We sell accessories for small milling machines to home workshops and toolrooms.
Customers keep asking for a 4-inch rotary table with a self-centring four-jaw chuck, for bolt circles, flats and arcs.

1. It mounts on a machine table 150 mm wide with a 12 mm T-slot along the middle. It works with its axis horizontal or vertical, squared to the slot and held by strap clamps. The crank may overhang the front edge.
2. Axis horizontal: 75 to 100 mm above the machine table. Axis vertical: the jaws reach no higher than 190 mm.
3. It sets any angle through full turns, reads to 15 seconds of arc, and errs by no more than 2 minutes.
4. With 10 kg of work on it, the crank needs no more than 20 N. The work must not drive the crank back.
5. The operator can free the table to spin by hand, and return to the crank, without a spanner.
6. Full cuts, up to 500 N at the jaws, are taken locked. The hand lock holds 10 Nm. If someone forgets it, the drive survives 10 Nm.
7. Work weighs up to 10 kg with the axis horizontal and 20 kg with it vertical.
8. It grips bars of 3 to 20 mm and discs up to 55 mm, and holds a 20 mm bar against 10 Nm.
9. Other 80 mm plain-back chucks must fit: 55 mm register, three M6 on a 66 mm circle, screwed from behind. Without a chuck, the table takes Morse taper 2 centres and 10 mm T-nuts.
10. One person lifts it: 15 kg at most, complete.
11. Fingers and falling chips stay out of the drive. Customers oil it with a gun; there is no power.
12. We need 2,000 a year at a middle price. We are a machine shop that buys in iron castings. Our hobbing machine has no radial feed, and we cannot grind threads.

---

**What the cuts ask**

1. A hard case for the straps is 500 N downward at the jaw tips with the axis horizontal. The tips stand 171 mm from the body's back and the foot's front edge 71 mm, so the body wants to tip forward. A strap in the back must hold 500 × (171 − 71) / (71 − 5.5) = 760 N, ignoring the weight. With the axis vertical, tipping asks up to 500 × 171 / 58.5 = 1,460 N, and sliding along the slot asks most: 500 / 0.15 = 3,300 N. An M10 strap screw pulls over 20 kN, and its strap passes on about half.
2. I size the drive for 13 Nm at the table, above the 10 Nm asked for.

**Turning to any angle**

3. A plate with holes and a plunger is quick but gives only its own angles and cannot feed an arc. A worm and wheel does both.
4. The ratio is 72 to 1, so one crank turn is 5 degrees. With 36 to 1, a 57 mm dial would need 300 two-minute divisions 0.6 mm apart. With 90 teeth of module 1, the wheel would be over 90 mm across and leave little of the 112 mm table as a running face. With 72 teeth the wheel is 75 mm across and passes through a 78 mm bore.
5. The worm has one start on an 18 mm pitch diameter. Its lead angle is atan(1/18) = 3.2 degrees, below the friction angle of about 6, so work cannot drive it back.
6. At 13 Nm the teeth carry 13 / 0.036 = 361 N. If one tooth takes it all, bending is 361 / (7 × 1 × 0.43) = 120 MPa, which aluminium bronze carries, as it yields at about 200.
7. The wheel is pressed 0.04 mm tight on its seat. With 0.03 mm of play it could sit 0.015 mm off centre, which is 86 seconds of arc each way at 36 mm radius. That makes 172 seconds between opposite sides, and 120 are allowed.

**Freeing the table**

8. The worm runs in an eccentric sleeve. A sliding worm block would also work, but it needs flat ways and a gib; the sleeve's fits need only turning and boring. Its bore lies 1.25 mm across and 1.25 mm up from its axis, so a 90 degree swing drops the worm 2.5 mm. The teeth overlap by 2 mm, and 0.4 mm of clearance remains at the closest place.
9. A pin in the sleeve meets a screw in mesh and the body when out. The screw sets backlash: one degree of sleeve moves the worm 0.022 mm. A lever swings the sleeve and a cross-bar screw locks it, both by hand.
10. The worm overhangs the sleeve by 21 mm. The separating force is 361 × tan 20° = 131 N. Together with the 361 N thrust, which acts 9 mm off the shaft's axis, it bends the 15 mm shaft by about 0.002 mm, so no far bearing is needed.

**Carrying and locking the table**

11. The table's shoulder runs on the body's face. Its 78 mm front and 35 mm rear journals are ground to suit their own body's bores, with at most 0.01 mm of play. With 0.03 mm they could shift the wheel as a loose seat would, 172 seconds between opposite sides; 0.01 / 36 is 57 seconds. With 500 N of cut and 100 N of work at the jaw tips, the journals see about 4 and 7 MPa, far below iron's strength, and stand locked. Turning under the work alone they see about 1 MPa, which oiled iron takes. A rear plate with three pulling and three pushing screws sets end play.
12. A screw against the front journal would lock the table but push it sideways through its play. Instead a clamp pulls on a groove in the rim, along the axis. With 80 N at 30 mm on the handle, the M6 screw gives 2.4 / (0.2 × 0.006) = 2 kN. The clamp's lever passes on about 1 kN. Friction of 0.1 at toe and face, both near 54 mm radius, holds about 11 Nm.

**Two ways up on one slot**

13. Sole and back each have a 12 mm groove for the same two locating keys. The foot's ledge and a pocket in the back take straps with the axis horizontal; pockets in top and sole take them with it vertical. The crank points sideways over the machine table's front edge.

**Reading fifteen seconds**

14. The rim carries degrees. The dial's 150 divisions are 2 minutes each, 1.2 mm apart, and a 12-part vernier splits them to 10 seconds. Angles are approached from one side, which takes out backlash.

**Holding the work**

15. A plain-back chuck is screwed from behind, and the table's back is inside the body. An adapter plate therefore takes the chuck first and bolts to the T-slots. A taper-shank back plate would put the tipping load on an 18 mm taper rather than a 112 mm face.
16. A key turns a pinion, the pinion turns a scroll, and the scroll moves four jaws. At 5 mm pitch the spiral's slope is about 3 degrees at most, so the grip holds itself. Stepped jaws take bars from 3 to 22 mm. A second set has steps for 23 to 43 and 44 to 64 mm; the small gaps are bridged by opening 0.5 mm further.

**Making 2,000 a year**

- Body and table: grey iron, sand cast. The body has 1.5 degrees of draft and 2.5 mm of stock on fitted faces. The body's two bores are bored in one chucking. The table's journals and wheel seat are ground in one chucking too, the journals to suit their own body.
- Worm wheel: CuAl10, turned and hobbed thick. Without radial feed the hob cannot hollow the flanks, so a five-axis mill does. The rim is kept to 7 mm.
- Worm shaft, scroll and jaws: 42CrMo4, cut to size and nitrided, which hardens them without warping and spares thread grinding.
- Pinion: 16MnCr5, case-hardened.
- Chuck body: ductile iron GJS-600, because the grip bends the slot ribs.
- Sleeve: grey iron, turned, with its bore reamed off centre.
- Dial, vernier collar, index ring, handwheel, grip, rear plate and chuck cover: free-cutting steel, turned.
- Adapter, thrust collar, clamp, keys, levers and hand screws: C45, turned or milled.
- Pointer: laser-cut stainless sheet.
- Bought: screws, nuts, a washer, pins, parallel keys, T-nuts, oilers and the chuck key.

**Putting it together**

1. Press four oilers into the body. Press and screw the wheel to the table, put the table in its own body, fit the rear plate and set end play.
2. Wind the worm shaft into mesh and slide the sleeve over it. Fit the mesh screws, index ring and lock screw.
3. Fit the vernier collar, thrust collar and shaft nuts, then dial, handwheel and grip.
4. Fit pointer, clamp, clamp screw and handle.
5. Build the chuck, screw it to the adapter and bolt that to the table. Fit the locating keys.

**Check against the brief**

1. Mounting: met. The body is 117 mm wide, and the handwheel starts 119 mm from the slot against 75 mm to the edge.
2. Heights: met, 88 mm and 171 mm.
3. Reading: met, 10 seconds. Error within 2 minutes: to be tested. The journals' 0.01 mm of play takes up to 57 seconds between opposite sides, which leaves 120 − 57 = 63 for the teeth, or 0.011 mm at 36 mm radius. Even ISO 1328 grade 6 allows about 0.026 mm of total pitch error over a turn, so a miss is likely until the wheel's teeth get a finer finishing process. The teeth of worm and wheel are not ground, and what they add is to be tested: release waits for the angle error measured over a full turn, in both positions.
4. Crank: about 8 N worked at friction 0.1 with the work at the jaw tips; to be tested. No back-driving: met at that friction.
5. Freeing by hand: met.
6. Cuts of 500 N: met on strap and bearings; the jaws' hold is to be tested. Lock: about 11 Nm against 10, a thin margin that hangs on friction; to be tested. It needs more in hand before release, from a longer handle or a second clamp. Forgotten lock: met by the tooth stress at 13 Nm.
7. Work of 10 and 20 kg: met on bearing pressure with the weight at the jaw tips; the jaws' hold on work that overhangs them is to be tested.
8. Sizes: met. Grip: an estimated 10 kN in total holds 10,000 × 0.15 × 0.01 = 15 Nm on a 20 mm bar; to be tested.
9. Interfaces: met, with a 55 mm register, three M6 on 66 mm, a Morse 2 bore and 10 mm T-slots.
10. Mass: met, 13.5 kg.
11. Drive gears covered and oilers fitted: met. Chips at the chuck's scroll: open, as said below.
12. Price: not costed; it must be, five-axis hours included, before release. Volume: open until your mills are shown to have those hours free.

Trade-offs I accept:
- The five-axis cut takes an estimated 48 minutes a wheel, about 1,600 hours a year. A hob with radial feed would end that.
- The handwheel must overhang the machine table in both positions.
- Fitting the journals costs grinding time and ties each table to its body.
- A full 500 N cut puts about 12 Nm of friction on the journals, so arcs need lighter cuts.
- Chips can enter the chuck's open jaw slots. The jaws wind out for cleaning. Whether the scroll counts as drive in point 11 is still to be asked of you, so this stays open.

design.py (build123d, millimetres) builds the pieces and their assembly, and ends with product, the parts list, where each made piece names the folder of its shop programs. Part 1 of 2:

FILE: design.py
"""4-inch rotary table, 72:1, with an 80 mm four-jaw scroll chuck."""
from math import acos, atan, atan2, cos, degrees, hypot, pi, radians, sin, tan

from build123d import *


PLAY, SLIP = 0.03, 0.05  # off the shaft's diameter: with one face ground, bored or reamed; with neither
CENTRING = 0.01  # off the ground spigots that centre the chuck, and off the table's journals, which are ground to their own body's bores
END_PLAY, SET_PLAY, SCROLL_PLAY = 0.04, 0.02, 0.1  # along the axis: of the sleeve; of table and worm, as they are set; of the scroll
PRESS, OILER_PRESS, WHEEL_PRESS = 0.03, 0.02, 0.04  # interference of steel pins, of the oilers' thin brass shells, and of the worm wheel
GAP = 0.2  # between collars that turn past each other
EDGE = 0.5  # chamfer of turned edges
TICK_DEPTH = 0.15

# Body: z runs along the table's axis from the back face, y is up
CENTRE_HEIGHT = 88
BODY_W, BODY_TOP, BODY_T, BODY_CORNER = 117, 62.5, 55, 16
FOOT_H, FOOT_T, FOOT_RELIEF_R = 21, 71, 74
KEYWAY_W, KEYWAY_DEPTH = 12, 3
TENON_H, SOLE_KEYS, BACK_KEYS = 6, (8, 40), (-40, 40)  # locating keys for a T-slot 12, and their places upright and lying flat
POCKET_L, POCKET_W, POCKET_DEPTH, POCKET_R, POCKET_Z = 60, 15, 11, 5, 23.5  # for strap clamps: in the back upright, in top and sole lying flat
POCKET_Y = CENTRE_HEIGHT - FOOT_H - POCKET_W / 2
OILER_SEAT, OIL_WAY_D, WAY_OIL_Z, SPINDLE_OIL_Z = 57.5, 5, 47, 14  # oilers in the right side
OIL_RING_D, OIL_GROOVE_W, OIL_GROOVE_DEPTH = 94, 2.5, 0.5  # grooves in the table's way and journals
DRAFT, STOCK, CAST_R = 1.5, 2.5, 3
BOSS_D, BOSS_END, LUG_TOP, LUG_R, HUMP_R = 49, 78, 26, 4, 14
ROOM_D, ROOM_FLOOR, SPINDLE_D = 78, 20, 35  # gear room and spindle bore
RETAINER_D, RETAINER_BORE, RETAINER_T, RETAINER_SEAT, RETAINER_CIRCLE = 54, 15, 6, 8, 26.5
TAKE_UP, RETAINER_TAP = 0.5, 12  # three screws pull the plate and three push it, which sets the table's end play
RETAINER_ROOM_D, WORM_ROOM_D, WORM_ROOM_END, SLEEVE_BORE_END = 56, 29, -14, 19
POINTER_SEAT, POINTER_SEAT_L, POINTER_Z, POINTER_SCREWS = 57, 40, 38, 17
POINTER_L, POINTER_W, POINTER_T, POINTER_TIP, POINTER_SLOT = 33, 17, 1.5, 20, 10

# Worm gear
# Such wheels are hobbed with a radial feed; this one has the same hollow flanks over a straight root
# Such worms are hardened and thread-ground; this one is cut to size, nitrided, which does not warp it, and polished
MODULE, WHEEL_TEETH, WORM_PITCH_D, PRESSURE_ANGLE, BACKLASH = 1, 72, 18, 20, 0.1
WHEEL_D, WHEEL_W, WHEEL_RIM_W, WHEEL_CIRCLE, WORM_L = 75, 12, 7, 48, 22
LEAD = pi * MODULE
LEAD_ANGLE = degrees(atan(MODULE / WORM_PITCH_D))
WORM_DROP = (MODULE * WHEEL_TEETH + WORM_PITCH_D) / 2
SLEEVE_Z, OFFSET, SWING = 30, 1.25, 90  # in mesh the worm lies OFFSET behind and above the sleeve's axis; swung out, as far below it
SLEEVE_DROP, WORM_Z = WORM_DROP + OFFSET, SLEEVE_Z - OFFSET
WHEEL_BACK = WORM_Z - WHEEL_W / 2
OIL_WAYS = ((WAY_OIL_Z, ROOM_D), (WORM_Z, ROOM_D), (SPINDLE_OIL_Z, SPINDLE_D))  # height, and the bore that it feeds: way and journal, teeth, spindle

# Table
TABLE_D, TABLE_FACE, TABLE_TURN = 112, 90, 85
RIM_BACK, GROOVE_Z, GROOVE_W, GROOVE_D = 57, 70, 4, 106
HUB_D, JOURNAL_L = 62, 14
WHEEL_SEAT_D = SPINDLE_D + WHEEL_PRESS  # centres the worm wheel without play
SPINDLE_END = RETAINER_SEAT + TAKE_UP
RECESS_D, RECESS_DEPTH = 25, 5
TAPER_D, TAPER_L, TAPER_RATE, TAPER_RELIEF_D = 17.78, 65, 0.05, 16  # Morse taper 2
SLOT_W, SLOT_LIP, SLOT_HEAD_W, SLOT_DEPTH, SLOT_END_R = 10, 10, 16, 17, 26  # T-slot 10, DIN 650
TABLE_TICKS = (3, 4.5, 6)  # lengths at 1, 5 and 10 degrees
ADAPTER_T, ADAPTER_CIRCLE = 14, 96
ADAPTER_SPIGOT, ADAPTER_REGISTER = 4, 3.5

# Table clamp
CLAMP_ANGLE, CLAMP_R, CLAMP_W = 135, 62.5, 23
CLAMP_BLOCK_R, CLAMP_TAIL_R, CLAMP_TAIL_T, HEEL_W, HEEL_H, TOE_T = 68.5, 74, 5.5, 4, 0.5, 3.5
CLAMP_INNER_R, TOE_R, CLAMP_CORNER_R = TABLE_D / 2 + 1.2, GROOVE_D / 2 + 0.4, 2  # the toe meets the groove's floor before the block can swivel onto the scale
CLAMP_H = GROOVE_Z + TOE_T - BODY_T
CLAMP_HEAD_D, CLAMP_HEAD_L, CLAMP_SHANK_L, CLAMP_THREAD_L, CLAMP_TURN = 10, 14, 30, 16, 45
HANDLE_Z, HANDLE_ANGLE, HANDLE_L, HANDLE_D, HANDLE_END_D, HANDLE_SLACK = 8, 234, 31.5, 7.5, 10, 6
HANDLE_SEAT, HANDLE_SEAT_D, HANDLE_THREAD_L, HANDLE_RELIEF = 3.5, 8, 8, (4.6, 2)  # screwed in, M6, where it is marked off with the screw tight

# Worm unit: z runs out along the worm from the table's centre, x points to the front
SLEEVE_D, SLEEVE_START, SHAFT_D = 30, 21, 15
SLEEVE_CHAMFER = 2  # clears the wheel's teeth
FLANGE_D, FLANGE_T, NECK_D, COLLAR_FLAT, OIL_HOLE_D = 33, 3, 24, 1, 3
STOP_Z, STOP_PIN_R, STOP_ROOM_R, STOP_ROOM_DEPTH, MESH_SCREW_X = 73.5, 10, 21, 7.5, 17.5
STOP_ROOM_TOP, STOP_ROOM_CORNER, MESH_CBORE = 4, 2, 10
LOCK_Z, OILER_Z, OILER_D, OILER_L = 60.5, 47.5, 6, 6
LOCK_HEAD_D, LOCK_HEAD_L, LOCK_SHANK_L, LOCK_TIP_D, LOCK_BAR_Z, LOCK_BAR_L = 9, 12, 13, 4.5, 8, 28
LOCK_GROOVE_D, LOCK_GROOVE_W = 29, 6  # keeps the lock screw's mark out of the sleeve's fit
RING_D, RING_T = 47, 8
RING_SCREW_R, RING_SCREW_ANGLE = 19.5, 120
DIAL_D, COLLAR_NECK_D, COLLAR_NECK_L, COLLAR_L = 57, 44, 7, 12
LEVER_D, LEVER_L = 6, 32
LEVER_PIN_D, LEVER_PIN_L = 5, 9
DIAL_L, DIAL_SCALE_L, DIAL_BAND_D, DIAL_SCREW_Z, DIAL_SCREW_ANGLE = 20, 13.5, 56, 16.5, 42
DIAL_DIVISIONS, VERNIER_DIVISIONS, VERNIER_ANGLE = 150, 12, 24  # a division is 2 minutes of arc, and the vernier reads 10 seconds
DIAL_TICKS = (3, 4.5, 6)  # lengths at 2 minutes, 10 minutes and 1 degree
HANDWHEEL_D, HANDWHEEL_HUB_D, HANDWHEEL_HUB_L, HANDWHEEL_RIM_L = 82, 55, 11.5, 13
DISH_D, DISH_FLOOR_D, DISH_DEPTH = 57, 48, 8
DIAL_BORE, SPIGOT_L, NUT_ROOM_D, SEAT_D, SEAT_L = 40, 15, 27, 10, 18
KEY_W, KEY_L, KEY_DEPTH, KEY_HUB_DEPTH = 3, 10, 1.8, 1.4  # DIN 6885
THRUST_D, THRUST_L, THRUST_KEY_L, SHAFT_NUT_D, SHAFT_NUT_T, NUT_PITCH = 24, 8, 6, 25, 5, 1  # keyed thrust collar and nuts KM2
CRANK_R, CRANK_ANGLE, GRIP_L, GRIP_D, GRIP_WAIST_D, GRIP_END_D = 34, 5, 51, 12, 15, 16
GRIP_BORE, GRIP_HEAD_BORE = 6.2, 10.5
COLLAR_Z = BOSS_END + RING_T + GAP
SLEEVE_END = COLLAR_Z + COLLAR_L + GAP
HANDWHEEL_Z = SLEEVE_END + DIAL_L + GAP
HANDWHEEL_L = HANDWHEEL_HUB_L + HANDWHEEL_RIM_L
SEAT_END = HANDWHEEL_Z + HANDWHEEL_L - DISH_DEPTH
SEAT_Z = SEAT_END - SEAT_L
JOURNAL_END = SLEEVE_END + THRUST_L - EDGE
KEY_Z, THRUST_KEY_Z = SEAT_Z + 8, (SLEEVE_END + JOURNAL_END) / 2
SHAFT_KEYS = ((SEAT_D, KEY_Z, KEY_L), (SHAFT_D, THRUST_KEY_Z, THRUST_KEY_L))  # diameter, middle, length
SHAFT_END = SEAT_END + 15
WORM_COLLAR_Z, WORM_RELIEF_D = SLEEVE_START - 5, 15
NUT_RELIEF, SEAT_RELIEF = (13.4, JOURNAL_END, JOURNAL_END + 2), (7.8, SEAT_END - 2, SEAT_END + 1)  # diameter, from, to

# Chuck: z runs forward from its back face
# Makers grind the spiral, and the jaws in their chuck; here spiral and teeth are cut to size and nitrided, and each jaw is ground from its teeth
CHUCK_D, CHUCK_H, CHUCK_BORE, CHUCK_OILER_R = 80, 50, 16, 16
REGISTER_D, REGISTER_DEPTH, CHUCK_CIRCLE = 55, 4, 66  # plain chuck 80
CHUCK_HUB_D, CHUCK_HUB_Z, CHUCK_FLOOR = 30, 9, 37.5
COVER_T, COVER_TUBE_D, COVER_CIRCLE, COVER_NOTCH = 2.5, 37, 24, 7
JAW_ANGLES = (225, 315, 45, 135)  # slots of jaws A to D, in the order that they are wound in: A has its first tooth nearest the nose
JAW_W, JAW_L, JAW_LAND, JAW_R = 13, 32, 2, 9.5
JAW_STEPS = ((11, 17), (21.5, 11.5), (32, 6))  # outer end from the nose, height over the chuck's face
OUTSIDE_STEPS = ((0, 6), (10.5, 11.5), (21, 17))  # the second set, for work of 23 to 64: inner end from the nose, height
BAR_R, FIRST_TOOTH = 11, 2  # largest bar for which the jaws are rated, and least way from a nose to a tooth
JAW_PAD, JAW_RELIEF, SERRATION_W, SERRATION_DEPTH, SERRATION_DROP = 6, 0.8, 1, 0.6, 2.5
RIB_Z, RIB_H, RIB_GAP, JAW_WAIST, JAW_SLOT_FLOOR = 41.5, 5, 8, 7.5, 35
PINION_Z, PINION_D, PINION_END, SOCKET_W, SOCKET_SINK_D = 17.5, 22, 38.5, 8, 13
SOCKET_DEPTH, PIN_L, PIN_HOLE_D, PIN_SCREW_L, PIN_TAP = 8, 20, 4.1, 6, 8
PIN_DEPTH = PIN_L + PIN_SCREW_L + EDGE
WRENCH_D, WRENCH_L, WRENCH_SQUARE_L, WRENCH_BAR_D, WRENCH_BAR_L = 14, 75, 12, 6, 100  # the chuck's key
PINION_NECK_D, PINION_NECK_Z, PINION_PILOT_D, PINION_PILOT_Z = 16, 34, 6, 10
PINION_RELIEF_D, PINION_TEETH_END, PINION_SHOULDER = 13, 27.5, 30  # the cutter's run-out

# Scroll and bevel pair, with z from the apex of the pitch cones
SCROLL_D, SCROLL_LAND = 54.6, 8.5
SCROLL_PITCH, SPIRAL_W, SPIRAL_H, SPIRAL_R, SPIRAL_ANGLE, JAW_TOOTH_T = 5, 2.4, 2.5, 16, 765, 2.4
BEVEL_MODULE, PINION_TEETH, SCROLL_TEETH, BEVEL_SHIFT, BEVEL_ADDENDUM, BEVEL_BACKLASH = 2, 8, 27, 0.4, 0.8, 0.25
BEVEL_INNER = 19.3
CONE_L = BEVEL_MODULE * hypot(PINION_TEETH, SCROLL_TEETH) / 2
SCROLL_TOP = CHUCK_FLOOR - PINION_Z - SCROLL_PLAY
COVER_TOP = PINION_Z + SCROLL_LAND - SCROLL_PLAY
JAW_ROOT = CHUCK_FLOOR + GAP

# Screws: head, socket, clearance hole and counterbore by thread
CAP = {3: (5.5, 2.5, 3.4, 6), 4: (7, 3, 4.5, 8), 5: (8.5, 4, 5.5, 9.5), 6: (10, 5, 6.6, 11), 8: (13, 6, 9, 15)}
COARSE = {3: 0.5, 4: 0.7, 5: 0.8, 6: 1, 8: 1.25, 10: 1.5}
WHEEL_CBORE, RING_CBORE, ADAPTER_CBORE, COVER_CBORE, GRIP_CBORE = 5.5, 3.5, 6.5, 3.2, 6.5  # depths
SINK_D, PIN_D, RELIEF_W = 9, 4, 2
TAP_DEPTH = {3: 9, 4: 8, 5: 11, 6: 14}  # of blind threads
UP = (Align.CENTER, Align.CENTER, Align.MIN)
DOWN = (Align.CENTER, Align.CENTER, Align.MAX)
FLIP = Rot(180, 0, 0)
WORM_PLANE = Plane((0, -SLEEVE_DROP, SLEEVE_Z), x_dir=(0, 0, 1), z_dir=(-1, 0, 0))
SOLE, BACK_FACE, TOP = Plane.XZ.offset(CENTRE_HEIGHT), Plane(FLIP), Plane((0, BODY_TOP, 0), x_dir=(-1, 0, 0), z_dir=(0, 1, 0))
PINION_PLANE = Plane((0, 0, PINION_Z), x_dir=(0, 0, 1), z_dir=(-1, 0, 0))
PIN_OFFSET, PINION_NECK_W = (PINION_NECK_D + PIN_D + GAP) / 2, PIN_D + GAP


def polar(radius, angle):
    return radius * cos(radians(angle)), radius * sin(radians(angle))


def radial(radius, z, angle=0):
    """The place on a cylinder about Z, looking outward."""
    return Rot(0, 0, angle) * Pos(radius, 0, z) * Rot(0, 90, 0)


def section(*corners):
    """The half section of a turned piece, from corners (diameter, z) or (diameter, z, chamfer)."""
    with BuildSketch(Plane.XZ) as sketch:
        Polygon(*[(d / 2, z) for d, z, *_ in corners], align=None)
        for d, z, size in [corner for corner in corners if len(corner) == 3]:
            chamfer(sketch.vertices().sort_by_distance((d / 2, z, 0))[0], size)
    return sketch.sketch


def groove(inner, outer, start, stop):
    """The half section of a groove between two diameters and two heights."""
    return section((inner, start), (outer, start), (outer, stop), (inner, stop))


def drilled(d, depth):
    """A drilled hole down from z = 0, with the drill's point."""
    with BuildPart() as hole:
        revolve(section((0, 0), (d, 0), (d, -depth), (0, -depth - d / 2 / tan(radians(70)))), Axis.Z)
    return hole.part


def tapped(d, depth=None):
    """A blind thread, drilled three pitches deeper."""
    depth = depth or TAP_DEPTH[d]
    return drilled(d - COARSE[d], depth + 3 * COARSE[d]) + Solid.make_cylinder(d / 2, depth, Plane.XY.offset(-depth))


def scale_ticks(count, lengths, every):
    """Angle and length of each tick of a full circle; every fifth and every so many are longer."""
    return [(360 * n / count, lengths[(n % 5 == 0) + (n % every == 0)]) for n in range(count)]


TABLE_SCALE = scale_ticks(360, TABLE_TICKS, 10)
DIAL_SCALE = scale_ticks(DIAL_DIVISIONS, DIAL_TICKS, 30)
VERNIER_STEP = 360 / DIAL_DIVISIONS * (VERNIER_DIVISIONS - 1) / VERNIER_DIVISIONS
VERNIER_SCALE = [(VERNIER_ANGLE + n * VERNIER_STEP, -2 - (n % 3 == 0)) for n in range(-VERNIER_DIVISIONS // 2, VERNIER_DIVISIONS // 2 + 1)]


def ticks(d, z, marks):
    """The vee grooves of a scale on diameter d, which start at the edge z."""
    half = 2 * TICK_DEPTH * tan(radians(35))
    vee = Face(Wire.make_polygon([(d / 2 - TICK_DEPTH, 0, z), (d / 2 + TICK_DEPTH, -half, z), (d / 2 + TICK_DEPTH, half, z)]))
    return [Solid.extrude(vee, (0, 0, length)).rotate(Axis.Z, angle) for angle, length in marks]


def gap_flank(module, teeth, shift, backlash, root, tip):
    """One flank of an involute tooth gap that is centred on +x: four points from root to tip."""
    alpha, pitch = radians(PRESSURE_ANGLE), module * teeth / 2
    base = pitch * cos(alpha)
    half = (pi * module / 2 - 2 * shift * module * tan(alpha) + backlash) / (2 * pitch) - (tan(alpha) - alpha)
    start = max(base, pitch - root)
    radii = [pitch - root, start, (start + pitch + tip) / 2, pitch + tip]
    rolls = [acos(min(1, base / r)) for r in radii]
    return [polar(r, degrees(half + tan(roll) - roll)) for r, roll in zip(radii, rolls)]


def gap_face(flank):
    """The tooth gap between a flank and its mirror image."""
    sides = [[Vector(x, side * y, z) for x, y, z in flank] for side in (1, -1)]
    edges = [Edge.make_three_point_arc(*side[1:]) for side in sides]
    edges += [Edge.make_line(*side[:2]) for side in sides if (side[1] - side[0]).length > 0.01]
    floor, mouth = [(sides[0][end] + sides[1][end]) / 2 for end in (0, -1)]
    edges += [Edge.make_line(sides[0][0], sides[1][0]), *[Edge.make_line(side[-1], mouth + (mouth - floor) / 2) for side in sides]]
    return Face(Wire(edges))


def cone_angle(teeth):
    return atan(teeth / (PINION_TEETH + SCROLL_TEETH - teeth))


def bevel_flank(teeth, shift):
    """The flank of a bevel gear's gap on its back cone."""
    cone = cone_angle(teeth)
    virtual = teeth / cos(cone)
    root, tip = (BEVEL_ADDENDUM + 0.2 - shift) * BEVEL_MODULE, (BEVEL_ADDENDUM + 0.1 + shift) * BEVEL_MODULE
    flank = gap_flank(BEVEL_MODULE, virtual, shift, BEVEL_BACKLASH / 2, root, tip)
    return [(x * cos(cone), y, CONE_L / cos(cone) - x * sin(cone)) for x, y in flank]


def bevel_gap(teeth, shift):
    """A straight bevel gear's gap, which narrows toward the apex."""
    flank = bevel_flank(teeth, shift)
    return Solid.make_loft([gap_face([[size * v for v in point] for point in flank]).outer_wire() for size in (0.6, 1.15)], ruled=True)


def tip_slope(teeth, shift):
    """Radius over distance from the apex, on a bevel gear's tip cone."""
    return tan(cone_angle(teeth) + atan((BEVEL_ADDENDUM + shift) * BEVEL_MODULE / CONE_L))


def spiral_point(angle, offset=0):
    return polar(SPIRAL_R + offset + SCROLL_PITCH * angle / 360, angle)


def jaw_teeth(angle):
    """Distances from a jaw's nose to its teeth, which lie in the middle of the scroll's groove."""
    first = (SPIRAL_R + SCROLL_PITCH * (angle / 360 + 0.5) - JAW_R - FIRST_TOOTH) % SCROLL_PITCH + FIRST_TOOTH
    return [first + n * SCROLL_PITCH for n in range(5)]


def tooth_flanks(middle):
    """Centre and radius of a jaw tooth's hollow and bulging flank: they clear the scroll's largest and smallest turn."""
    hollow, bulging, aside = SCROLL_D / 2 + 0.7, SPIRAL_R - 0.5, SCROLL_PITCH / (2 * pi)
    return [((middle + side * JAW_TOOTH_T / 2 - (r**2 - aside**2) ** 0.5, aside), r) for side, r in ((-1, hollow), (1, bulging))]


def body_casting():
    """The body as cast, parted through the worm boss, with stock on the faces that are machined."""
    half, sole = BODY_W / 2, -CENTRE_HEIGHT - STOCK
    with BuildPart() as casting:
        with BuildSketch(Plane.XY.offset(SLEEVE_Z)) as outline:
            Polygon((half, sole), (half, BODY_TOP - BODY_CORNER), (half - BODY_CORNER, BODY_TOP), (BODY_CORNER - half, BODY_TOP),
                    (-half, BODY_TOP - BODY_CORNER), (-half, sole), align=None)
            fillet(outline.vertices(), CAST_R)
        extrude(amount=FOOT_T + STOCK - SLEEVE_Z, taper=DRAFT)
        mirror(about=Plane.XY.offset(SLEEVE_Z))
        split(bisect_by=Plane.XY.offset(-STOCK))
        with BuildSketch(WORM_PLANE.offset(BOSS_END + STOCK)):
            with BuildLine():
                slant = degrees(acos((BOSS_D / 2 - HUMP_R) / (LUG_TOP - HUMP_R)))
                hump = CenterArc((0, LUG_TOP - HUMP_R), HUMP_R, 90 - slant, slant + 2 * DRAFT)
                belly = CenterArc((0, 0), BOSS_D / 2, 180 - 2 * DRAFT, 270 + 2 * DRAFT - slant)
                Line(belly @ 1, hump @ 0)
                FilletPolyline(hump @ 1, Axis(hump @ 1, hump % 1).intersect(Axis(belly @ 0, belly % 0)), belly @ 0, radius=LUG_R)
            make_face()
        extrude(amount=-BOSS_END / 2)
        fillet([edge for edge in casting.edges(Select.NEW) if edge.center().X > -half - 1], CAST_R)
        with BuildSketch(Plane.XY.offset(FOOT_T + STOCK)):
            with Locations((0, FOOT_H + STOCK - CENTRE_HEIGHT)):
                Rectangle(2 * BODY_W, 2 * BODY_W, align=(Align.CENTER, Align.MIN))
        extrude(amount=BODY_T - FOOT_T, taper=2 * DRAFT, mode=Mode.SUBTRACT)
        fillet(casting.edges().sort_by_distance((0, FOOT_H + STOCK - CENTRE_HEIGHT, BODY_T + STOCK))[0], CAST_R)
    return casting.part


def make_body():
    with BuildPart() as body:
        add(body_casting())
        with Locations((BODY_W - BOSS_END, BODY_W - CENTRE_HEIGHT, 0)):
            Box(2 * BODY_W, 2 * BODY_W, FOOT_T, align=UP, mode=Mode.INTERSECT)
        with BuildSketch(Plane.XY.offset(BODY_T)):
            Circle(FOOT_RELIEF_R)
            with Locations((0, FOOT_H - CENTRE_HEIGHT)):
                Rectangle(2 * BODY_W, 2 * BODY_W, align=(Align.CENTER, Align.MIN))
        extrude(amount=FOOT_T, mode=Mode.SUBTRACT)
        for face, keys in ((SOLE, SOLE_KEYS), (BACK_FACE, BACK_KEYS)):
            with Locations(face):
                Box(KEYWAY_W, 2 * BODY_W, 2 * KEYWAY_DEPTH, mode=Mode.SUBTRACT)
                with Locations([(0, y, -KEYWAY_DEPTH) for y in keys]):
                    add(tapped(4), mode=Mode.SUBTRACT)
        for face, y in ((SOLE, POCKET_Z), (TOP, POCKET_Z), (BACK_FACE, POCKET_Y)):
            with BuildSketch(face), Locations((0, y)):
                RectangleRounded(POCKET_L, POCKET_W, POCKET_R)
            extrude(amount=-POCKET_DEPTH, mode=Mode.SUBTRACT)
        revolve(section((0, 0), (RETAINER_ROOM_D, 0), (RETAINER_ROOM_D, RETAINER_SEAT), (SPINDLE_D, RETAINER_SEAT), (SPINDLE_D, ROOM_FLOOR),
                        (ROOM_D, ROOM_FLOOR), (ROOM_D, BODY_T - 1), (ROOM_D + 2, BODY_T), (0, BODY_T)), Axis.Z, mode=Mode.SUBTRACT)
        for z, bore in OIL_WAYS:
            with Locations(radial(BODY_W / 2, z)):
                add(drilled(OILER_D - OILER_PRESS, BODY_W / 2 - OILER_SEAT + OILER_L + 1), mode=Mode.SUBTRACT)
                Hole(OIL_WAY_D / 2, (BODY_W - bore) / 2 + 1)
        revolve(groove(OIL_RING_D - OIL_GROOVE_W, OIL_RING_D + OIL_GROOVE_W, BODY_T - OIL_GROOVE_DEPTH, BODY_T), Axis.Z, mode=Mode.SUBTRACT)
        with Locations((OIL_RING_D / 2, 0, BODY_T)):
            Hole(OIL_HOLE_D / 2, BODY_T - WAY_OIL_Z)
        with Locations((*polar(CLAMP_R, CLAMP_ANGLE), BODY_T)):
            add(tapped(6), mode=Mode.SUBTRACT)
        with BuildSketch(Plane.YZ.offset(-POINTER_SEAT)):
            with Locations((0, POINTER_Z - POINTER_W / 2 - EDGE)):
                RectangleRounded(POINTER_SEAT_L, BODY_T, 4, align=(Align.CENTER, Align.MIN))
        extrude(amount=-2 * STOCK, mode=Mode.SUBTRACT)
        with Locations([Pos(0, side * POINTER_SCREWS / 2) * radial(POINTER_SEAT, POINTER_Z, 180) for side in (1, -1)]):
            add(tapped(3), mode=Mode.SUBTRACT)
        with BuildSketch(WORM_PLANE.offset(BOSS_END)) as stop_room:
            Circle(STOP_ROOM_R)
            with Locations((PIN_D / 2, STOP_ROOM_TOP)):
                Rectangle(BOSS_D, BOSS_D, align=Align.MAX, mode=Mode.INTERSECT)
            fillet(stop_room.vertices(), STOP_ROOM_CORNER)
        extrude(amount=-STOP_ROOM_DEPTH, mode=Mode.SUBTRACT)
        with Locations(WORM_PLANE):
            add(revolve(section((0, BOSS_END), (SLEEVE_D + 1, BOSS_END), (SLEEVE_D, BOSS_END - EDGE), (SLEEVE_D, SLEEVE_BORE_END),
                                (WORM_ROOM_D, SLEEVE_BORE_END), (WORM_ROOM_D, WORM_ROOM_END), (0, WORM_ROOM_END)), Axis.Z, mode=Mode.PRIVATE), mode=Mode.SUBTRACT)
            with Locations((0, 0, BOSS_END)), PolarLocations(RING_SCREW_R, 2, RING_SCREW_ANGLE):
                add(tapped(3), mode=Mode.SUBTRACT)
            with Locations(radial(BODY_T - SLEEVE_Z, LOCK_Z)):
                Hole(3, BODY_T - SLEEVE_Z - SLEEVE_D / 2 + 2)
            with Locations(radial(BODY_T - SLEEVE_Z, OILER_Z)):
                CounterBoreHole(OIL_HOLE_D / 2, (OILER_D - OILER_PRESS) / 2, OILER_L + 1, BODY_T - SLEEVE_Z)
            with Locations(Pos(-MESH_SCREW_X, 0) * radial(LUG_TOP, STOP_Z, 90)):
                CounterBoreHole(2, CAP[4][2] / 2, MESH_CBORE, LUG_TOP)
    return body.part


def table_blank():
    """The table as turned."""
    end, mouth, hub, journal = SPINDLE_END, TABLE_FACE - RECESS_DEPTH, WHEEL_BACK + WHEEL_W, BODY_T - JOURNAL_L
    with BuildPart() as table:
        revolve(section((TAPER_RELIEF_D, end, EDGE), (SPINDLE_D - CENTRING, end, EDGE), (SPINDLE_D - CENTRING, WHEEL_BACK),
                        (WHEEL_SEAT_D, WHEEL_BACK), (WHEEL_SEAT_D, hub), (HUB_D, hub, EDGE), (HUB_D, journal),
                        (ROOM_D - CENTRING, journal, 1), (ROOM_D - CENTRING, BODY_T), (TABLE_D - 4, BODY_T), (TABLE_D - 4, RIM_BACK), (TABLE_D, RIM_BACK),
                        (TABLE_D, GROOVE_Z), (GROOVE_D, GROOVE_Z), (GROOVE_D, GROOVE_Z + GROOVE_W), (TABLE_D, GROOVE_Z + GROOVE_W),
                        (TABLE_D, TABLE_FACE, EDGE), (RECESS_D, TABLE_FACE, EDGE), (RECESS_D, mouth), (TAPER_D, mouth),
                        (TAPER_D - TAPER_RATE * TAPER_L, mouth - TAPER_L), (TAPER_RELIEF_D, mouth - TAPER_L)), Axis.Z)
        for z, d in OIL_WAYS[::2]:
            revolve(groove(d - 2 * OIL_GROOVE_DEPTH, d, z - OIL_GROOVE_W / 2, z + OIL_GROOVE_W / 2), Axis.Z, mode=Mode.SUBTRACT)
    return table.part


def make_table():
    with BuildPart() as table:
        add(table_blank())
        for width, top in ((SLOT_W, TABLE_FACE), (SLOT_HEAD_W, TABLE_FACE - SLOT_LIP)):
            with BuildSketch(Plane.XY.offset(TABLE_FACE - SLOT_DEPTH)):
                with PolarLocations(SLOT_END_R + TABLE_D / 4, 3):
                    SlotCenterToCenter(TABLE_D / 2, width)
            extrude(amount=top - TABLE_FACE + SLOT_DEPTH, mode=Mode.SUBTRACT)
        with Locations(Pos(0, 0, WHEEL_BACK + WHEEL_W) * FLIP), PolarLocations(WHEEL_CIRCLE / 2, 3):
            add(tapped(5), mode=Mode.SUBTRACT)
        with Locations(Pos(0, 0, SPINDLE_END) * FLIP), PolarLocations(RETAINER_CIRCLE / 2, 3):
            add(tapped(4, RETAINER_TAP), mode=Mode.SUBTRACT)
        add(ticks(TABLE_D, RIM_BACK, TABLE_SCALE), mode=Mode.SUBTRACT)
    return table.part


def wheel_blank():
    """The worm wheel as turned, with its throat."""
    back, front = (WHEEL_W - WHEEL_RIM_W) / 2, (WHEEL_W + WHEEL_RIM_W) / 2
    with BuildPart() as wheel:
        revolve(section((SPINDLE_D, 0, 1), (HUB_D, 0), (HUB_D, back), (WHEEL_D, back), (WHEEL_D, front), (HUB_D, front), (HUB_D, WHEEL_W), (SPINDLE_D, WHEEL_W, 1)), Axis.Z)
        with Locations((0, 0, WHEEL_W / 2)):
            Torus(WORM_DROP, WORM_PITCH_D / 2 - MODULE, mode=Mode.SUBTRACT)
    return wheel.part


def wheel_gap(z):
    """The gap that the worm generates in the wheel at z from its middle: there the worm's section is a rack that rolls on the pitch circle."""
    slope, pitch, worm = tan(radians(PRESSURE_ANGLE)), MODULE * WHEEL_TEETH / 2, WORM_PITCH_D / 2
    root, flanks = worm + 1.25 * MODULE, []
    for side in (1, -1):
        points = []
        for x, touching in ((root, 0), (root, 1), (root / 2 + worm / 2 - MODULE, 1), (worm - 2 * MODULE, 1)):
            r = hypot(x, z)
            y = side * (LEAD / 4 + BACKLASH / 2 - (r - worm) * slope) + LEAD * atan2(z, x) / (2 * pi)
            contact = touching * (x - worm) / (side * slope * x / r + LEAD * z / (2 * pi * r**2))
            points.append(Vector(WORM_DROP - x, contact, z).rotate(Axis.Z, degrees((y - contact) / pitch)))
        flanks.append(points)
    edges = [edge for points in flanks for edge in (Edge.make_line(*points[:2]), Edge.make_three_point_arc(*points[1:]))]
    return Wire(edges + [Edge.make_line(flanks[0][end], flanks[1][end]) for end in (0, -1)])


def make_worm_wheel():
    gap = Solid.make_loft([wheel_gap((WHEEL_RIM_W + GAP) * n / 4) for n in range(-2, 3)])
    with BuildPart() as wheel:
        add(wheel_blank())
        with Locations((0, 0, WHEEL_W / 2)), PolarLocations(0, WHEEL_TEETH, 180 / WHEEL_TEETH):
            add(gap, mode=Mode.SUBTRACT)
        with Locations(FLIP), PolarLocations(WHEEL_CIRCLE / 2, 3):
            CounterBoreHole(CAP[5][2] / 2, CAP[5][3] / 2, WHEEL_CBORE)
    return wheel.part


def make_retaining_plate():
    with BuildPart() as plate:
        revolve(section((RETAINER_BORE, 0), (RETAINER_D, 0, EDGE), (RETAINER_D, RETAINER_T, EDGE), (RETAINER_BORE, RETAINER_T)), Axis.Z)
        with Locations((0, 0, RETAINER_T)), PolarLocations(RETAINER_CIRCLE / 2, 3):
            CounterSinkHole(CAP[4][2] / 2, SINK_D / 2, counter_sink_angle=90)
        with Locations((0, 0, RETAINER_T)), PolarLocations(RETAINER_CIRCLE / 2, 3, 60):
            Hole(2)
    return plate.part


def make_locating_key():
    with BuildPart() as key:
        Box(KEYWAY_W - PLAY, KEYWAY_W, TENON_H, align=UP)
        chamfer(key.edges().filter_by(Axis.Z), 1)
        with Locations((0, 0, TENON_H)):
            CounterSinkHole(CAP[4][2] / 2, SINK_D / 2, counter_sink_angle=90)
    return key.part


def make_clamp():
    """About the table's axis, with the heel on z = 0."""
    with BuildPart() as clamp:
        with Locations((CLAMP_TAIL_R, 0, 0)):
            Box(CLAMP_TAIL_R / 2, CLAMP_W, CLAMP_H, align=(Align.MAX, Align.CENTER, Align.MIN))
        fillet(clamp.edges().filter_by(Axis.Z).group_by(Axis.X)[-1], CLAMP_CORNER_R)
        Cylinder(TOE_R, CLAMP_H, align=UP, mode=Mode.SUBTRACT)
        Cylinder(CLAMP_INNER_R, CLAMP_H - TOE_T, align=UP, mode=Mode.SUBTRACT)
        Box(2 * (CLAMP_TAIL_R - HEEL_W), CLAMP_W, HEEL_H, align=UP, mode=Mode.SUBTRACT)
        revolve(groove(2 * CLAMP_BLOCK_R, 3 * CLAMP_TAIL_R, CLAMP_TAIL_T, CLAMP_H), Axis.Z, mode=Mode.SUBTRACT)
        with Locations((CLAMP_R, 0, CLAMP_H)):
            Hole(CAP[6][2] / 2)
    return clamp.part


def make_clamp_screw():
    with BuildPart() as screw:
        revolve(section((0, -CLAMP_SHANK_L), (6, -CLAMP_SHANK_L, 0.7), (6, 0), (CLAMP_HEAD_D, 0), (CLAMP_HEAD_D, CLAMP_HEAD_L, EDGE), (0, CLAMP_HEAD_L)), Axis.Z)
        with Locations(radial(CLAMP_HEAD_D / 2, HANDLE_Z)):
            CounterBoreHole(3, HANDLE_SEAT_D / 2, CLAMP_HEAD_D / 2 - HANDLE_SEAT)
    return screw.part


def make_clamp_handle():
    neck, relief = HANDLE_RELIEF
    with BuildPart() as handle:
        revolve(section((0, -HANDLE_THREAD_L), (6, -HANDLE_THREAD_L, 0.7), (6, -relief), (neck, -relief), (neck, 0), (HANDLE_D, 0),
                        (HANDLE_END_D, HANDLE_L, EDGE), (0, HANDLE_L)), Axis.Z)
    return handle.part


def make_pointer():
    with BuildPart() as pointer:
        with BuildSketch():
            RectangleRounded(POINTER_W, POINTER_L, 3.5)
            Polygon((POINTER_W / 2, -4), (POINTER_TIP, -0.2), (POINTER_TIP, 0.2), (POINTER_W / 2, 4), align=None)
            with GridLocations(0, POINTER_SCREWS, 1, 2):
                SlotOverall(POINTER_SLOT, CAP[3][2], rotation=90, mode=Mode.SUBTRACT)
        extrude(amount=POINTER_T)
    return pointer.part


def worm_blank():
    """The worm shaft before its worm and keyways are cut."""
    tip, end = WORM_PITCH_D + 2 * MODULE, WORM_L / 2
    with BuildPart() as shaft:
        revolve(section((0, -end), (tip, -end, 2), (tip, SLEEVE_START, EDGE), (SHAFT_D - PLAY, SLEEVE_START), (SHAFT_D - PLAY, JOURNAL_END), (SHAFT_D, JOURNAL_END),
                        (SHAFT_D, SEAT_Z, 0.7), (SEAT_D - PLAY, SEAT_Z), (SEAT_D - PLAY, SEAT_END), (10, SEAT_END), (10, SHAFT_END, 1), (0, SHAFT_END)), Axis.Z)
        for d, start, stop in ((WORM_RELIEF_D, end, WORM_COLLAR_Z), NUT_RELIEF, SEAT_RELIEF):
            revolve(groove(d, 2 * tip, start, stop), Axis.Z, mode=Mode.SUBTRACT)
    return shaft.part


def make_worm_shaft():
    slope, root, over = tan(radians(PRESSURE_ANGLE)), WORM_PITCH_D / 2 - 1.25 * MODULE, WORM_PITCH_D / 2 + 1.25 * MODULE
    corners = [(r, 0, side * (LEAD / 4 + (r - WORM_PITCH_D / 2) * slope)) for r, side in ((root, -1), (over, -1), (over, 1), (root, 1))]
    turn_of_gap = Solid.sweep(Face(Wire.make_polygon(corners)), Wire([Edge.make_helix(LEAD, LEAD, WORM_PITCH_D / 2)]), is_frenet=True)
    with BuildPart() as shaft:
        add(worm_blank())
        for turn in range(-4, 4):
            add(turn_of_gap.translate((0, 0, (turn - (90 - CRANK_ANGLE) / 360) * LEAD)), mode=Mode.SUBTRACT)
        for d, z, length in SHAFT_KEYS:
            with BuildSketch(Plane.YZ.offset(d / 2 - KEY_DEPTH)), Locations((0, z)):
                SlotOverall(length, KEY_W, rotation=90)
            extrude(amount=KEY_W, mode=Mode.SUBTRACT)
    return shaft.part


def make_thrust_collar():
    with BuildPart() as collar:
        revolve(section((SHAFT_D, 0), (THRUST_D, 0, EDGE), (THRUST_D, THRUST_L, EDGE), (SHAFT_D, THRUST_L)), Axis.Z)
        Box(SHAFT_D / 2 + KEY_HUB_DEPTH, KEY_W, THRUST_L, align=(Align.MIN, Align.CENTER, Align.MIN), mode=Mode.SUBTRACT)
    return collar.part


def make_sleeve():
    flange = BOSS_END + FLANGE_T
    with BuildPart() as sleeve:
        revolve(section((0, SLEEVE_START), (SLEEVE_D - PLAY, SLEEVE_START, SLEEVE_CHAMFER), (SLEEVE_D - PLAY, BOSS_END), (FLANGE_D, BOSS_END),
                        (FLANGE_D, flange, EDGE), (0, flange)), Axis.Z)
        revolve(groove(LOCK_GROOVE_D, SLEEVE_D, LOCK_Z - LOCK_GROOVE_W / 2, LOCK_Z + LOCK_GROOVE_W / 2), Axis.Z, mode=Mode.SUBTRACT)
        with Locations((-OFFSET, OFFSET, flange)):
            Cylinder((NECK_D - SLIP) / 2, SLEEVE_END - flange, align=UP)
        with Locations((-OFFSET, OFFSET, SLEEVE_START)):
            Hole(SHAFT_D / 2, SLEEVE_END)
            Cone(SHAFT_D / 2 + EDGE, SHAFT_D / 2, EDGE, align=UP, mode=Mode.SUBTRACT)
        with Locations(radial(SLEEVE_D / 2, STOP_Z, 180)):
            Hole(PIN_D / 2, SLEEVE_D / 2 - STOP_PIN_R)
        with Locations(radial(SLEEVE_D / 2, OILER_Z)):
            Hole(OIL_HOLE_D / 2, SLEEVE_D / 2)
        with Locations((-OFFSET - NECK_D / 2, OFFSET, COLLAR_Z + COLLAR_NECK_L / 2)):
            Box(2 * COLLAR_FLAT, NECK_D, 6, mode=Mode.SUBTRACT)
    return sleeve.part


def make_index_ring():
    seat = FLANGE_T + END_PLAY
    with BuildPart() as ring:
        revolve(section((FLANGE_D + GAP, 0), (RING_D, 0), (RING_D, RING_T, EDGE), (SLEEVE_D, RING_T), (SLEEVE_D, seat), (FLANGE_D + GAP, seat)), Axis.Z)
        with Locations((0, 0, RING_T)), PolarLocations(RING_SCREW_R, 2, RING_SCREW_ANGLE):
            CounterBoreHole(CAP[3][2] / 2, CAP[3][3] / 2, RING_CBORE)
    return ring.part


def make_vernier_collar():
    with BuildPart() as collar:
        revolve(section((NECK_D, 0, EDGE), (COLLAR_NECK_D, 0, EDGE), (COLLAR_NECK_D, COLLAR_NECK_L), (DIAL_D, COLLAR_NECK_L, 1),
                        (DIAL_D, COLLAR_L), (NECK_D, COLLAR_L, EDGE)), Axis.Z)
        for angle, d in ((0, LEVER_PIN_D), (180, 4)):
            with Locations(radial(COLLAR_NECK_D / 2, COLLAR_NECK_L / 2, angle)):
                Hole(d / 2, COLLAR_NECK_D / 2)
        add(ticks(DIAL_D, COLLAR_L, VERNIER_SCALE), mode=Mode.SUBTRACT)
    return collar.part


def make_lever():
    pin = LEVER_PIN_D + PRESS
    with BuildPart() as lever:
        revolve(section((0, -LEVER_PIN_L), (pin, -LEVER_PIN_L, EDGE), (pin, 0), (LEVER_D, 0), (LEVER_D, LEVER_L), (0, LEVER_L)), Axis.Z)
        fillet(lever.edges().sort_by(Axis.Z)[-1], 2.5)
    return lever.part


def make_lock_screw():
    with BuildPart() as screw:
        revolve(section((0, 0), (6, 0, (6 - LOCK_TIP_D) / 2), (6, LOCK_SHANK_L - RELIEF_W), (LOCK_TIP_D, LOCK_SHANK_L - RELIEF_W), (LOCK_TIP_D, LOCK_SHANK_L),
                        (LOCK_HEAD_D, LOCK_SHANK_L), (LOCK_HEAD_D, LOCK_SHANK_L + LOCK_HEAD_L, EDGE), (0, LOCK_SHANK_L + LOCK_HEAD_L)), Axis.Z)
        with Locations(radial(0, LOCK_SHANK_L + LOCK_BAR_Z, 90)):
            Hole((PIN_D - PRESS) / 2)
    return screw.part


def make_dial():
    with BuildPart() as dial:
        revolve(section((DIAL_BORE, 0, EDGE), (DIAL_D, 0), (DIAL_D, DIAL_SCALE_L), (DIAL_BAND_D, DIAL_SCALE_L), (DIAL_BAND_D, DIAL_L, EDGE),
                        (DIAL_BORE, DIAL_L, EDGE)), Axis.Z)
        with Locations(radial(DIAL_D / 2, DIAL_SCREW_Z, DIAL_SCREW_ANGLE)):
            Hole(2, DIAL_D / 2)
        add(ticks(DIAL_D, 0, DIAL_SCALE), mode=Mode.SUBTRACT)
    return dial.part


def make_handwheel():
    floor = HANDWHEEL_L - DISH_DEPTH
    with BuildPart() as wheel:
        revolve(section((NUT_ROOM_D, -SPIGOT_L), (DIAL_BORE - SLIP, -SPIGOT_L, EDGE), (DIAL_BORE - SLIP, 0), (HANDWHEEL_HUB_D, 0, EDGE),
                        (HANDWHEEL_HUB_D, HANDWHEEL_HUB_L), (HANDWHEEL_D, HANDWHEEL_HUB_L, 1), (HANDWHEEL_D, HANDWHEEL_L, 1), (DISH_D, HANDWHEEL_L),
                        (DISH_FLOOR_D, floor), (SEAT_D, floor), (SEAT_D, floor - SEAT_L, 0.3), (NUT_ROOM_D, floor - SEAT_L)), Axis.Z)
        with Locations((0, 0, floor)):
            Box(SEAT_D / 2 + KEY_HUB_DEPTH, KEY_W, SEAT_L, align=(Align.MIN, Align.CENTER, Align.MAX), mode=Mode.SUBTRACT)
        with Locations((CRANK_R, 0, HANDWHEEL_L)):
            Hole(3)
    return wheel.part


def make_grip():
    with BuildPart() as grip:
        with BuildSketch(Plane.XZ):
            with BuildLine():
                side = ThreePointArc((GRIP_D / 2, 0), (GRIP_WAIST_D / 2, GRIP_L / 2), (GRIP_END_D / 2, GRIP_L - 1))
                Polyline(side @ 1, (GRIP_END_D / 2 - 1, GRIP_L), (0, GRIP_L), (0, 0), side @ 0)
            make_face()
        revolve(axis=Axis.Z)
        with Locations((0, 0, GRIP_L)):
            CounterBoreHole(GRIP_BORE / 2, GRIP_HEAD_BORE / 2, GRIP_CBORE)
    return grip.part


def make_adapter():
    spigot, register = -ADAPTER_SPIGOT, ADAPTER_T + ADAPTER_REGISTER
    with BuildPart() as adapter:
        revolve(section((CHUCK_BORE, spigot), (RECESS_D - CENTRING, spigot, EDGE), (RECESS_D - CENTRING, 0), (TABLE_D, 0, EDGE), (TABLE_D, ADAPTER_T, 1),
                        (REGISTER_D - CENTRING, ADAPTER_T), (REGISTER_D - CENTRING, register, EDGE), (CHUCK_BORE, register)), Axis.Z)
        with PolarLocations(ADAPTER_CIRCLE / 2, 3, TABLE_TURN):
            Hole(CAP[8][2] / 2)
        with Locations(FLIP), PolarLocations(CHUCK_CIRCLE / 2, 3):
            CounterBoreHole(CAP[6][2] / 2, CAP[6][3] / 2, ADAPTER_CBORE)
    return adapter.part


def make_chuck_body():
    with BuildPart() as chuck:
        revolve(section((CHUCK_BORE, CHUCK_HUB_Z), (CHUCK_HUB_D - PLAY, CHUCK_HUB_Z), (CHUCK_HUB_D - PLAY, CHUCK_FLOOR), (SCROLL_D + GAP, CHUCK_FLOOR),
                        (SCROLL_D + GAP, CHUCK_HUB_Z), (REGISTER_D, CHUCK_HUB_Z), (REGISTER_D, 0, EDGE), (CHUCK_D, 0, EDGE), (CHUCK_D, CHUCK_H, 1),
                        (CHUCK_BORE, CHUCK_H)), Axis.Z)
        for width, low, high in ((JAW_W, JAW_SLOT_FLOOR, RIB_Z), (RIB_GAP, RIB_Z, RIB_Z + RIB_H), (JAW_W, RIB_Z + RIB_H, CHUCK_H)):
            with BuildSketch(Plane.XY.offset(low)):
                for angle in JAW_ANGLES[:2]:
                    Rectangle(2 * CHUCK_D, width, rotation=angle)
            extrude(amount=high - low, mode=Mode.SUBTRACT)
        with Locations(PINION_PLANE.offset(CHUCK_D / 2)):
            CounterBoreHole(PINION_PILOT_D / 2, PINION_D / 2, CHUCK_D / 4, CHUCK_D / 2)
        with Locations(FLIP):
            with PolarLocations(CHUCK_CIRCLE / 2, 3):
                add(tapped(6), mode=Mode.SUBTRACT)
            with Locations((0, 0, -CHUCK_HUB_Z)), PolarLocations(COVER_CIRCLE / 2, 3):
                add(tapped(3), mode=Mode.SUBTRACT)
            with Locations((-PINION_NECK_Z, -PIN_OFFSET)):
                CounterBoreHole(PIN_HOLE_D / 2, 2.5, PIN_TAP, PIN_DEPTH)
        with Locations((CHUCK_OILER_R, 0, CHUCK_H)):
            add(drilled(OIL_HOLE_D, CHUCK_H - CHUCK_FLOOR + 1), mode=Mode.SUBTRACT)
            Hole((OILER_D - OILER_PRESS) / 2, OILER_L + 1)
    return chuck.part


def scroll_blank():
    """The scroll as turned."""
    slope = tip_slope(SCROLL_TEETH, -BEVEL_SHIFT)
    with BuildPart() as scroll:
        revolve(section((CHUCK_HUB_D, SCROLL_LAND), (2 * BEVEL_INNER, SCROLL_LAND), (2 * BEVEL_INNER, BEVEL_INNER / slope), (SCROLL_D, SCROLL_D / 2 / slope),
                        (SCROLL_D, SCROLL_TOP), (CHUCK_HUB_D, SCROLL_TOP)), Axis.Z)
    return scroll.part


def make_scroll():
    with BuildPart() as scroll:
        add(scroll_blank())
        with BuildSketch(Plane.XY.offset(SCROLL_TOP)):
            with BuildLine():
                for side in (-SPIRAL_W / 2, SPIRAL_W / 2):
                    for angle in range(0, SPIRAL_ANGLE, 45):
                        ThreePointArc(*[spiral_point(angle + step, side) for step in (0, 22.5, 45)])
                for angle in (0, SPIRAL_ANGLE):
                    Line(spiral_point(angle, -SPIRAL_W / 2), spiral_point(angle, SPIRAL_W / 2))
            rib = make_face(mode=Mode.PRIVATE)
            Circle(SCROLL_D)
            add(rib, mode=Mode.SUBTRACT)
        extrude(amount=-SPIRAL_H, mode=Mode.SUBTRACT)
        with PolarLocations(0, SCROLL_TEETH):
            add(bevel_gap(SCROLL_TEETH, -BEVEL_SHIFT), mode=Mode.SUBTRACT)
    return scroll.part


def pinion_blank():
    """The pinion as turned."""
    slope, journal, pilot, tip = tip_slope(PINION_TEETH, BEVEL_SHIFT), PINION_D - PLAY, PINION_PILOT_D - PLAY, PINION_D - 1
    neck = (PINION_NECK_Z - PINION_NECK_W / 2, PINION_NECK_Z + PINION_NECK_W / 2)
    with BuildPart() as pinion:
        revolve(section((0, PINION_PILOT_Z), (pilot, PINION_PILOT_Z, EDGE), (pilot, BEVEL_INNER), (2 * slope * BEVEL_INNER, BEVEL_INNER), (tip, tip / 2 / slope),
                        (tip, PINION_TEETH_END), (PINION_RELIEF_D, PINION_TEETH_END), (PINION_RELIEF_D, PINION_SHOULDER), (journal, PINION_SHOULDER),
                        (journal, neck[0]), (PINION_NECK_D, neck[0]), (PINION_NECK_D, neck[1]), (journal, neck[1]), (journal, PINION_END, 1),
                        (0, PINION_END)), Axis.Z)
    return pinion.part


def make_pinion():
    gap = bevel_gap(PINION_TEETH, BEVEL_SHIFT).split(Plane.XY.offset(PINION_TEETH_END + 1), Keep.BOTTOM)
    with BuildPart() as pinion:
        add(pinion_blank())
        with PolarLocations(0, PINION_TEETH):
            add(gap, mode=Mode.SUBTRACT)
        with Locations((0, 0, PINION_END)):
            add(drilled(SOCKET_W, SOCKET_DEPTH + 1.5), mode=Mode.SUBTRACT)
            Cone(0, SOCKET_SINK_D / 2, SOCKET_SINK_D / 2, align=DOWN, mode=Mode.SUBTRACT)
            Box(SOCKET_W, SOCKET_W, SOCKET_DEPTH, align=DOWN, mode=Mode.SUBTRACT)
    return pinion.part


def make_chuck_cover():
    bore = CHUCK_HUB_D + 0.6
    with BuildPart() as cover:
        revolve(section((CHUCK_BORE, REGISTER_DEPTH), (REGISTER_D - GAP, REGISTER_DEPTH), (REGISTER_D - GAP, REGISTER_DEPTH + COVER_T),
                        (COVER_TUBE_D, REGISTER_DEPTH + COVER_T), (COVER_TUBE_D, COVER_TOP), (bore, COVER_TOP), (bore, CHUCK_HUB_Z), (CHUCK_BORE, CHUCK_HUB_Z)), Axis.Z)
        with Locations((-COVER_TUBE_D / 2, 0, PINION_Z - COVER_NOTCH / 2)):
            Box(COVER_NOTCH, COVER_NOTCH, COVER_TOP, align=UP, mode=Mode.SUBTRACT)
        with Locations(Pos(0, 0, REGISTER_DEPTH) * FLIP), PolarLocations(COVER_CIRCLE / 2, 3):
            CounterBoreHole(CAP[3][2] / 2, CAP[3][3] / 2, COVER_CBORE, CHUCK_HUB_Z)
    return cover.part


def jaw_outline(stock=0):
    """A jaw from above: a vee nose with a narrow land, and a round end."""
    half = (JAW_W - PLAY) / 2 + stock
    with BuildSketch() as outline:
        Polygon((-stock, -JAW_LAND / 2 + stock), (half - JAW_LAND / 2, -half), (JAW_L, -half), (JAW_L, half), (half - JAW_LAND / 2, half),
                (-stock, JAW_LAND / 2 - stock), align=None)
        with Locations((-JAW_LAND / 2, 0)):
            Circle(JAW_L + JAW_LAND / 2, mode=Mode.INTERSECT)
    return outline.sketch


def inside_steps():
    """Steps that fall from the nose outward, turned about the axis of the closed jaws."""
    closed, start = (-JAW_LAND / 2, 0), 0
    with BuildPart() as steps:
        for end, height in JAW_STEPS:
            for reach, top in ((end, height - JAW_RELIEF), (start + JAW_PAD if start else end, height)):
                with Locations((*closed, JAW_ROOT)):
                    Cylinder(reach + JAW_LAND / 2, CHUCK_H + top - JAW_ROOT, align=UP)
            start = end
        for end, height in JAW_STEPS[:2]:
            with BuildSketch(Plane.XY.offset(CHUCK_H + height - SERRATION_DROP)), Locations(closed):
                Circle(JAW_L)
                Circle(end + JAW_LAND / 2 - SERRATION_DEPTH, mode=Mode.SUBTRACT)
            extrude(amount=-SERRATION_W, mode=Mode.SUBTRACT)
        with Locations([(0, 0, CHUCK_H + height - SERRATION_DROP) for _, height in JAW_STEPS]):
            Box(2 * SERRATION_DEPTH, JAW_W, SERRATION_W, align=DOWN, mode=Mode.SUBTRACT)
    return steps.part

def outside_steps():
    """Steps that rise from the nose outward, hollowed to the largest work that each takes."""
    with BuildPart() as steps:
        with Locations((0, 0, JAW_ROOT)):
            Box(3 * JAW_L, 2 * JAW_W, CHUCK_H + OUTSIDE_STEPS[-1][1] - JAW_ROOT, align=UP)
        for (_, tread), (start, height) in zip(OUTSIDE_STEPS, OUTSIDE_STEPS[1:]):
            with Locations((-BAR_R, 0, CHUCK_H + tread)):
                Cylinder(BAR_R + start, JAW_L, align=UP, mode=Mode.SUBTRACT)
            with Locations((-BAR_R, 0, CHUCK_H + height - SERRATION_DROP)):
                Cylinder(BAR_R + start + SERRATION_DEPTH, SERRATION_W, align=DOWN, mode=Mode.SUBTRACT)
    return steps.part


def make_jaw(angle, steps=inside_steps):
    """The jaw for the slot at that angle: the nose is at x = 0, heights are the chuck's."""
    with BuildPart() as jaw:
        with BuildSketch(Plane.XY.offset(JAW_ROOT)):
            for middle in jaw_teeth(angle):
                (inner, hollow), (outer, bulging) = tooth_flanks(middle)
                add(Pos(outer) * Circle(bulging, mode=Mode.PRIVATE) - Pos(inner) * Circle(hollow, mode=Mode.PRIVATE))
        extrude(amount=-SPIRAL_H)
        add(steps())
        extrude(jaw_outline(), 2 * CHUCK_H, mode=Mode.INTERSECT)
        with Locations((0, 0, RIB_Z + RIB_H / 2)), GridLocations(0, JAW_W + JAW_WAIST, 1, 2):
            Box(3 * JAW_L, JAW_W, RIB_H + PLAY, mode=Mode.SUBTRACT)
    return jaw.part


def make_chuck_key():
    square = SOCKET_W - GAP
    with BuildPart() as key:
        revolve(section((0, WRENCH_SQUARE_L), (WRENCH_D, WRENCH_SQUARE_L, EDGE), (WRENCH_D, WRENCH_L, 1), (0, WRENCH_L)), Axis.Z)
        Box(square, square, WRENCH_SQUARE_L, align=UP)
        revolve(groove(WRENCH_D - 2.5, WRENCH_D - 1.3, 1, WRENCH_SQUARE_L), Axis.Z)
        with Locations(radial(0, WRENCH_L - WRENCH_D / 2)):
            Cylinder(WRENCH_BAR_D / 2, WRENCH_BAR_L)
    return key.part


def make_cap_screw(d, length):
    head, socket = CAP[d][:2]
    with BuildPart() as screw:
        revolve(section((0, -length), (d, -length, d / 10), (d, 0), (head, 0), (head, d, d / 12), (0, d)), Axis.Z)
        with BuildSketch(Plane.XY.offset(d)):
            RegularPolygon(socket / 2, 6, major_radius=False)
        extrude(amount=-0.55 * d, mode=Mode.SUBTRACT)
    return screw.part


def make_countersunk_screw(length):
    with BuildPart() as screw:
        revolve(section((0, -length), (4, -length, 0.4), (4, -2.48), (8.96, 0), (0, 0)), Axis.Z)
        with BuildSketch():
            RegularPolygon(1.25, 6, major_radius=False)
        extrude(amount=-1.8, mode=Mode.SUBTRACT)
    return screw.part


def make_set_screw(length, d=4):
    with BuildPart() as screw:
        revolve(section((0, -length), (d, -length, 0.12 * d), (d, 0), (0, 0)), Axis.Z)
        with BuildSketch():
            RegularPolygon(d / 4, 6, major_radius=False)
        extrude(amount=-min(2.5, length / 3), mode=Mode.SUBTRACT)
    return screw.part


def make_nut(d, flats, height):
    with BuildPart() as nut:
        with BuildSketch():
            RegularPolygon(flats / 2, 6, major_radius=False)
        extrude(amount=height)
        revolve(section((d, 0), (flats, 0), (1.2 * flats, flats / 12), (1.2 * flats, height - flats / 12), (flats, height), (d, height)), Axis.Z, mode=Mode.INTERSECT)
    return nut.part
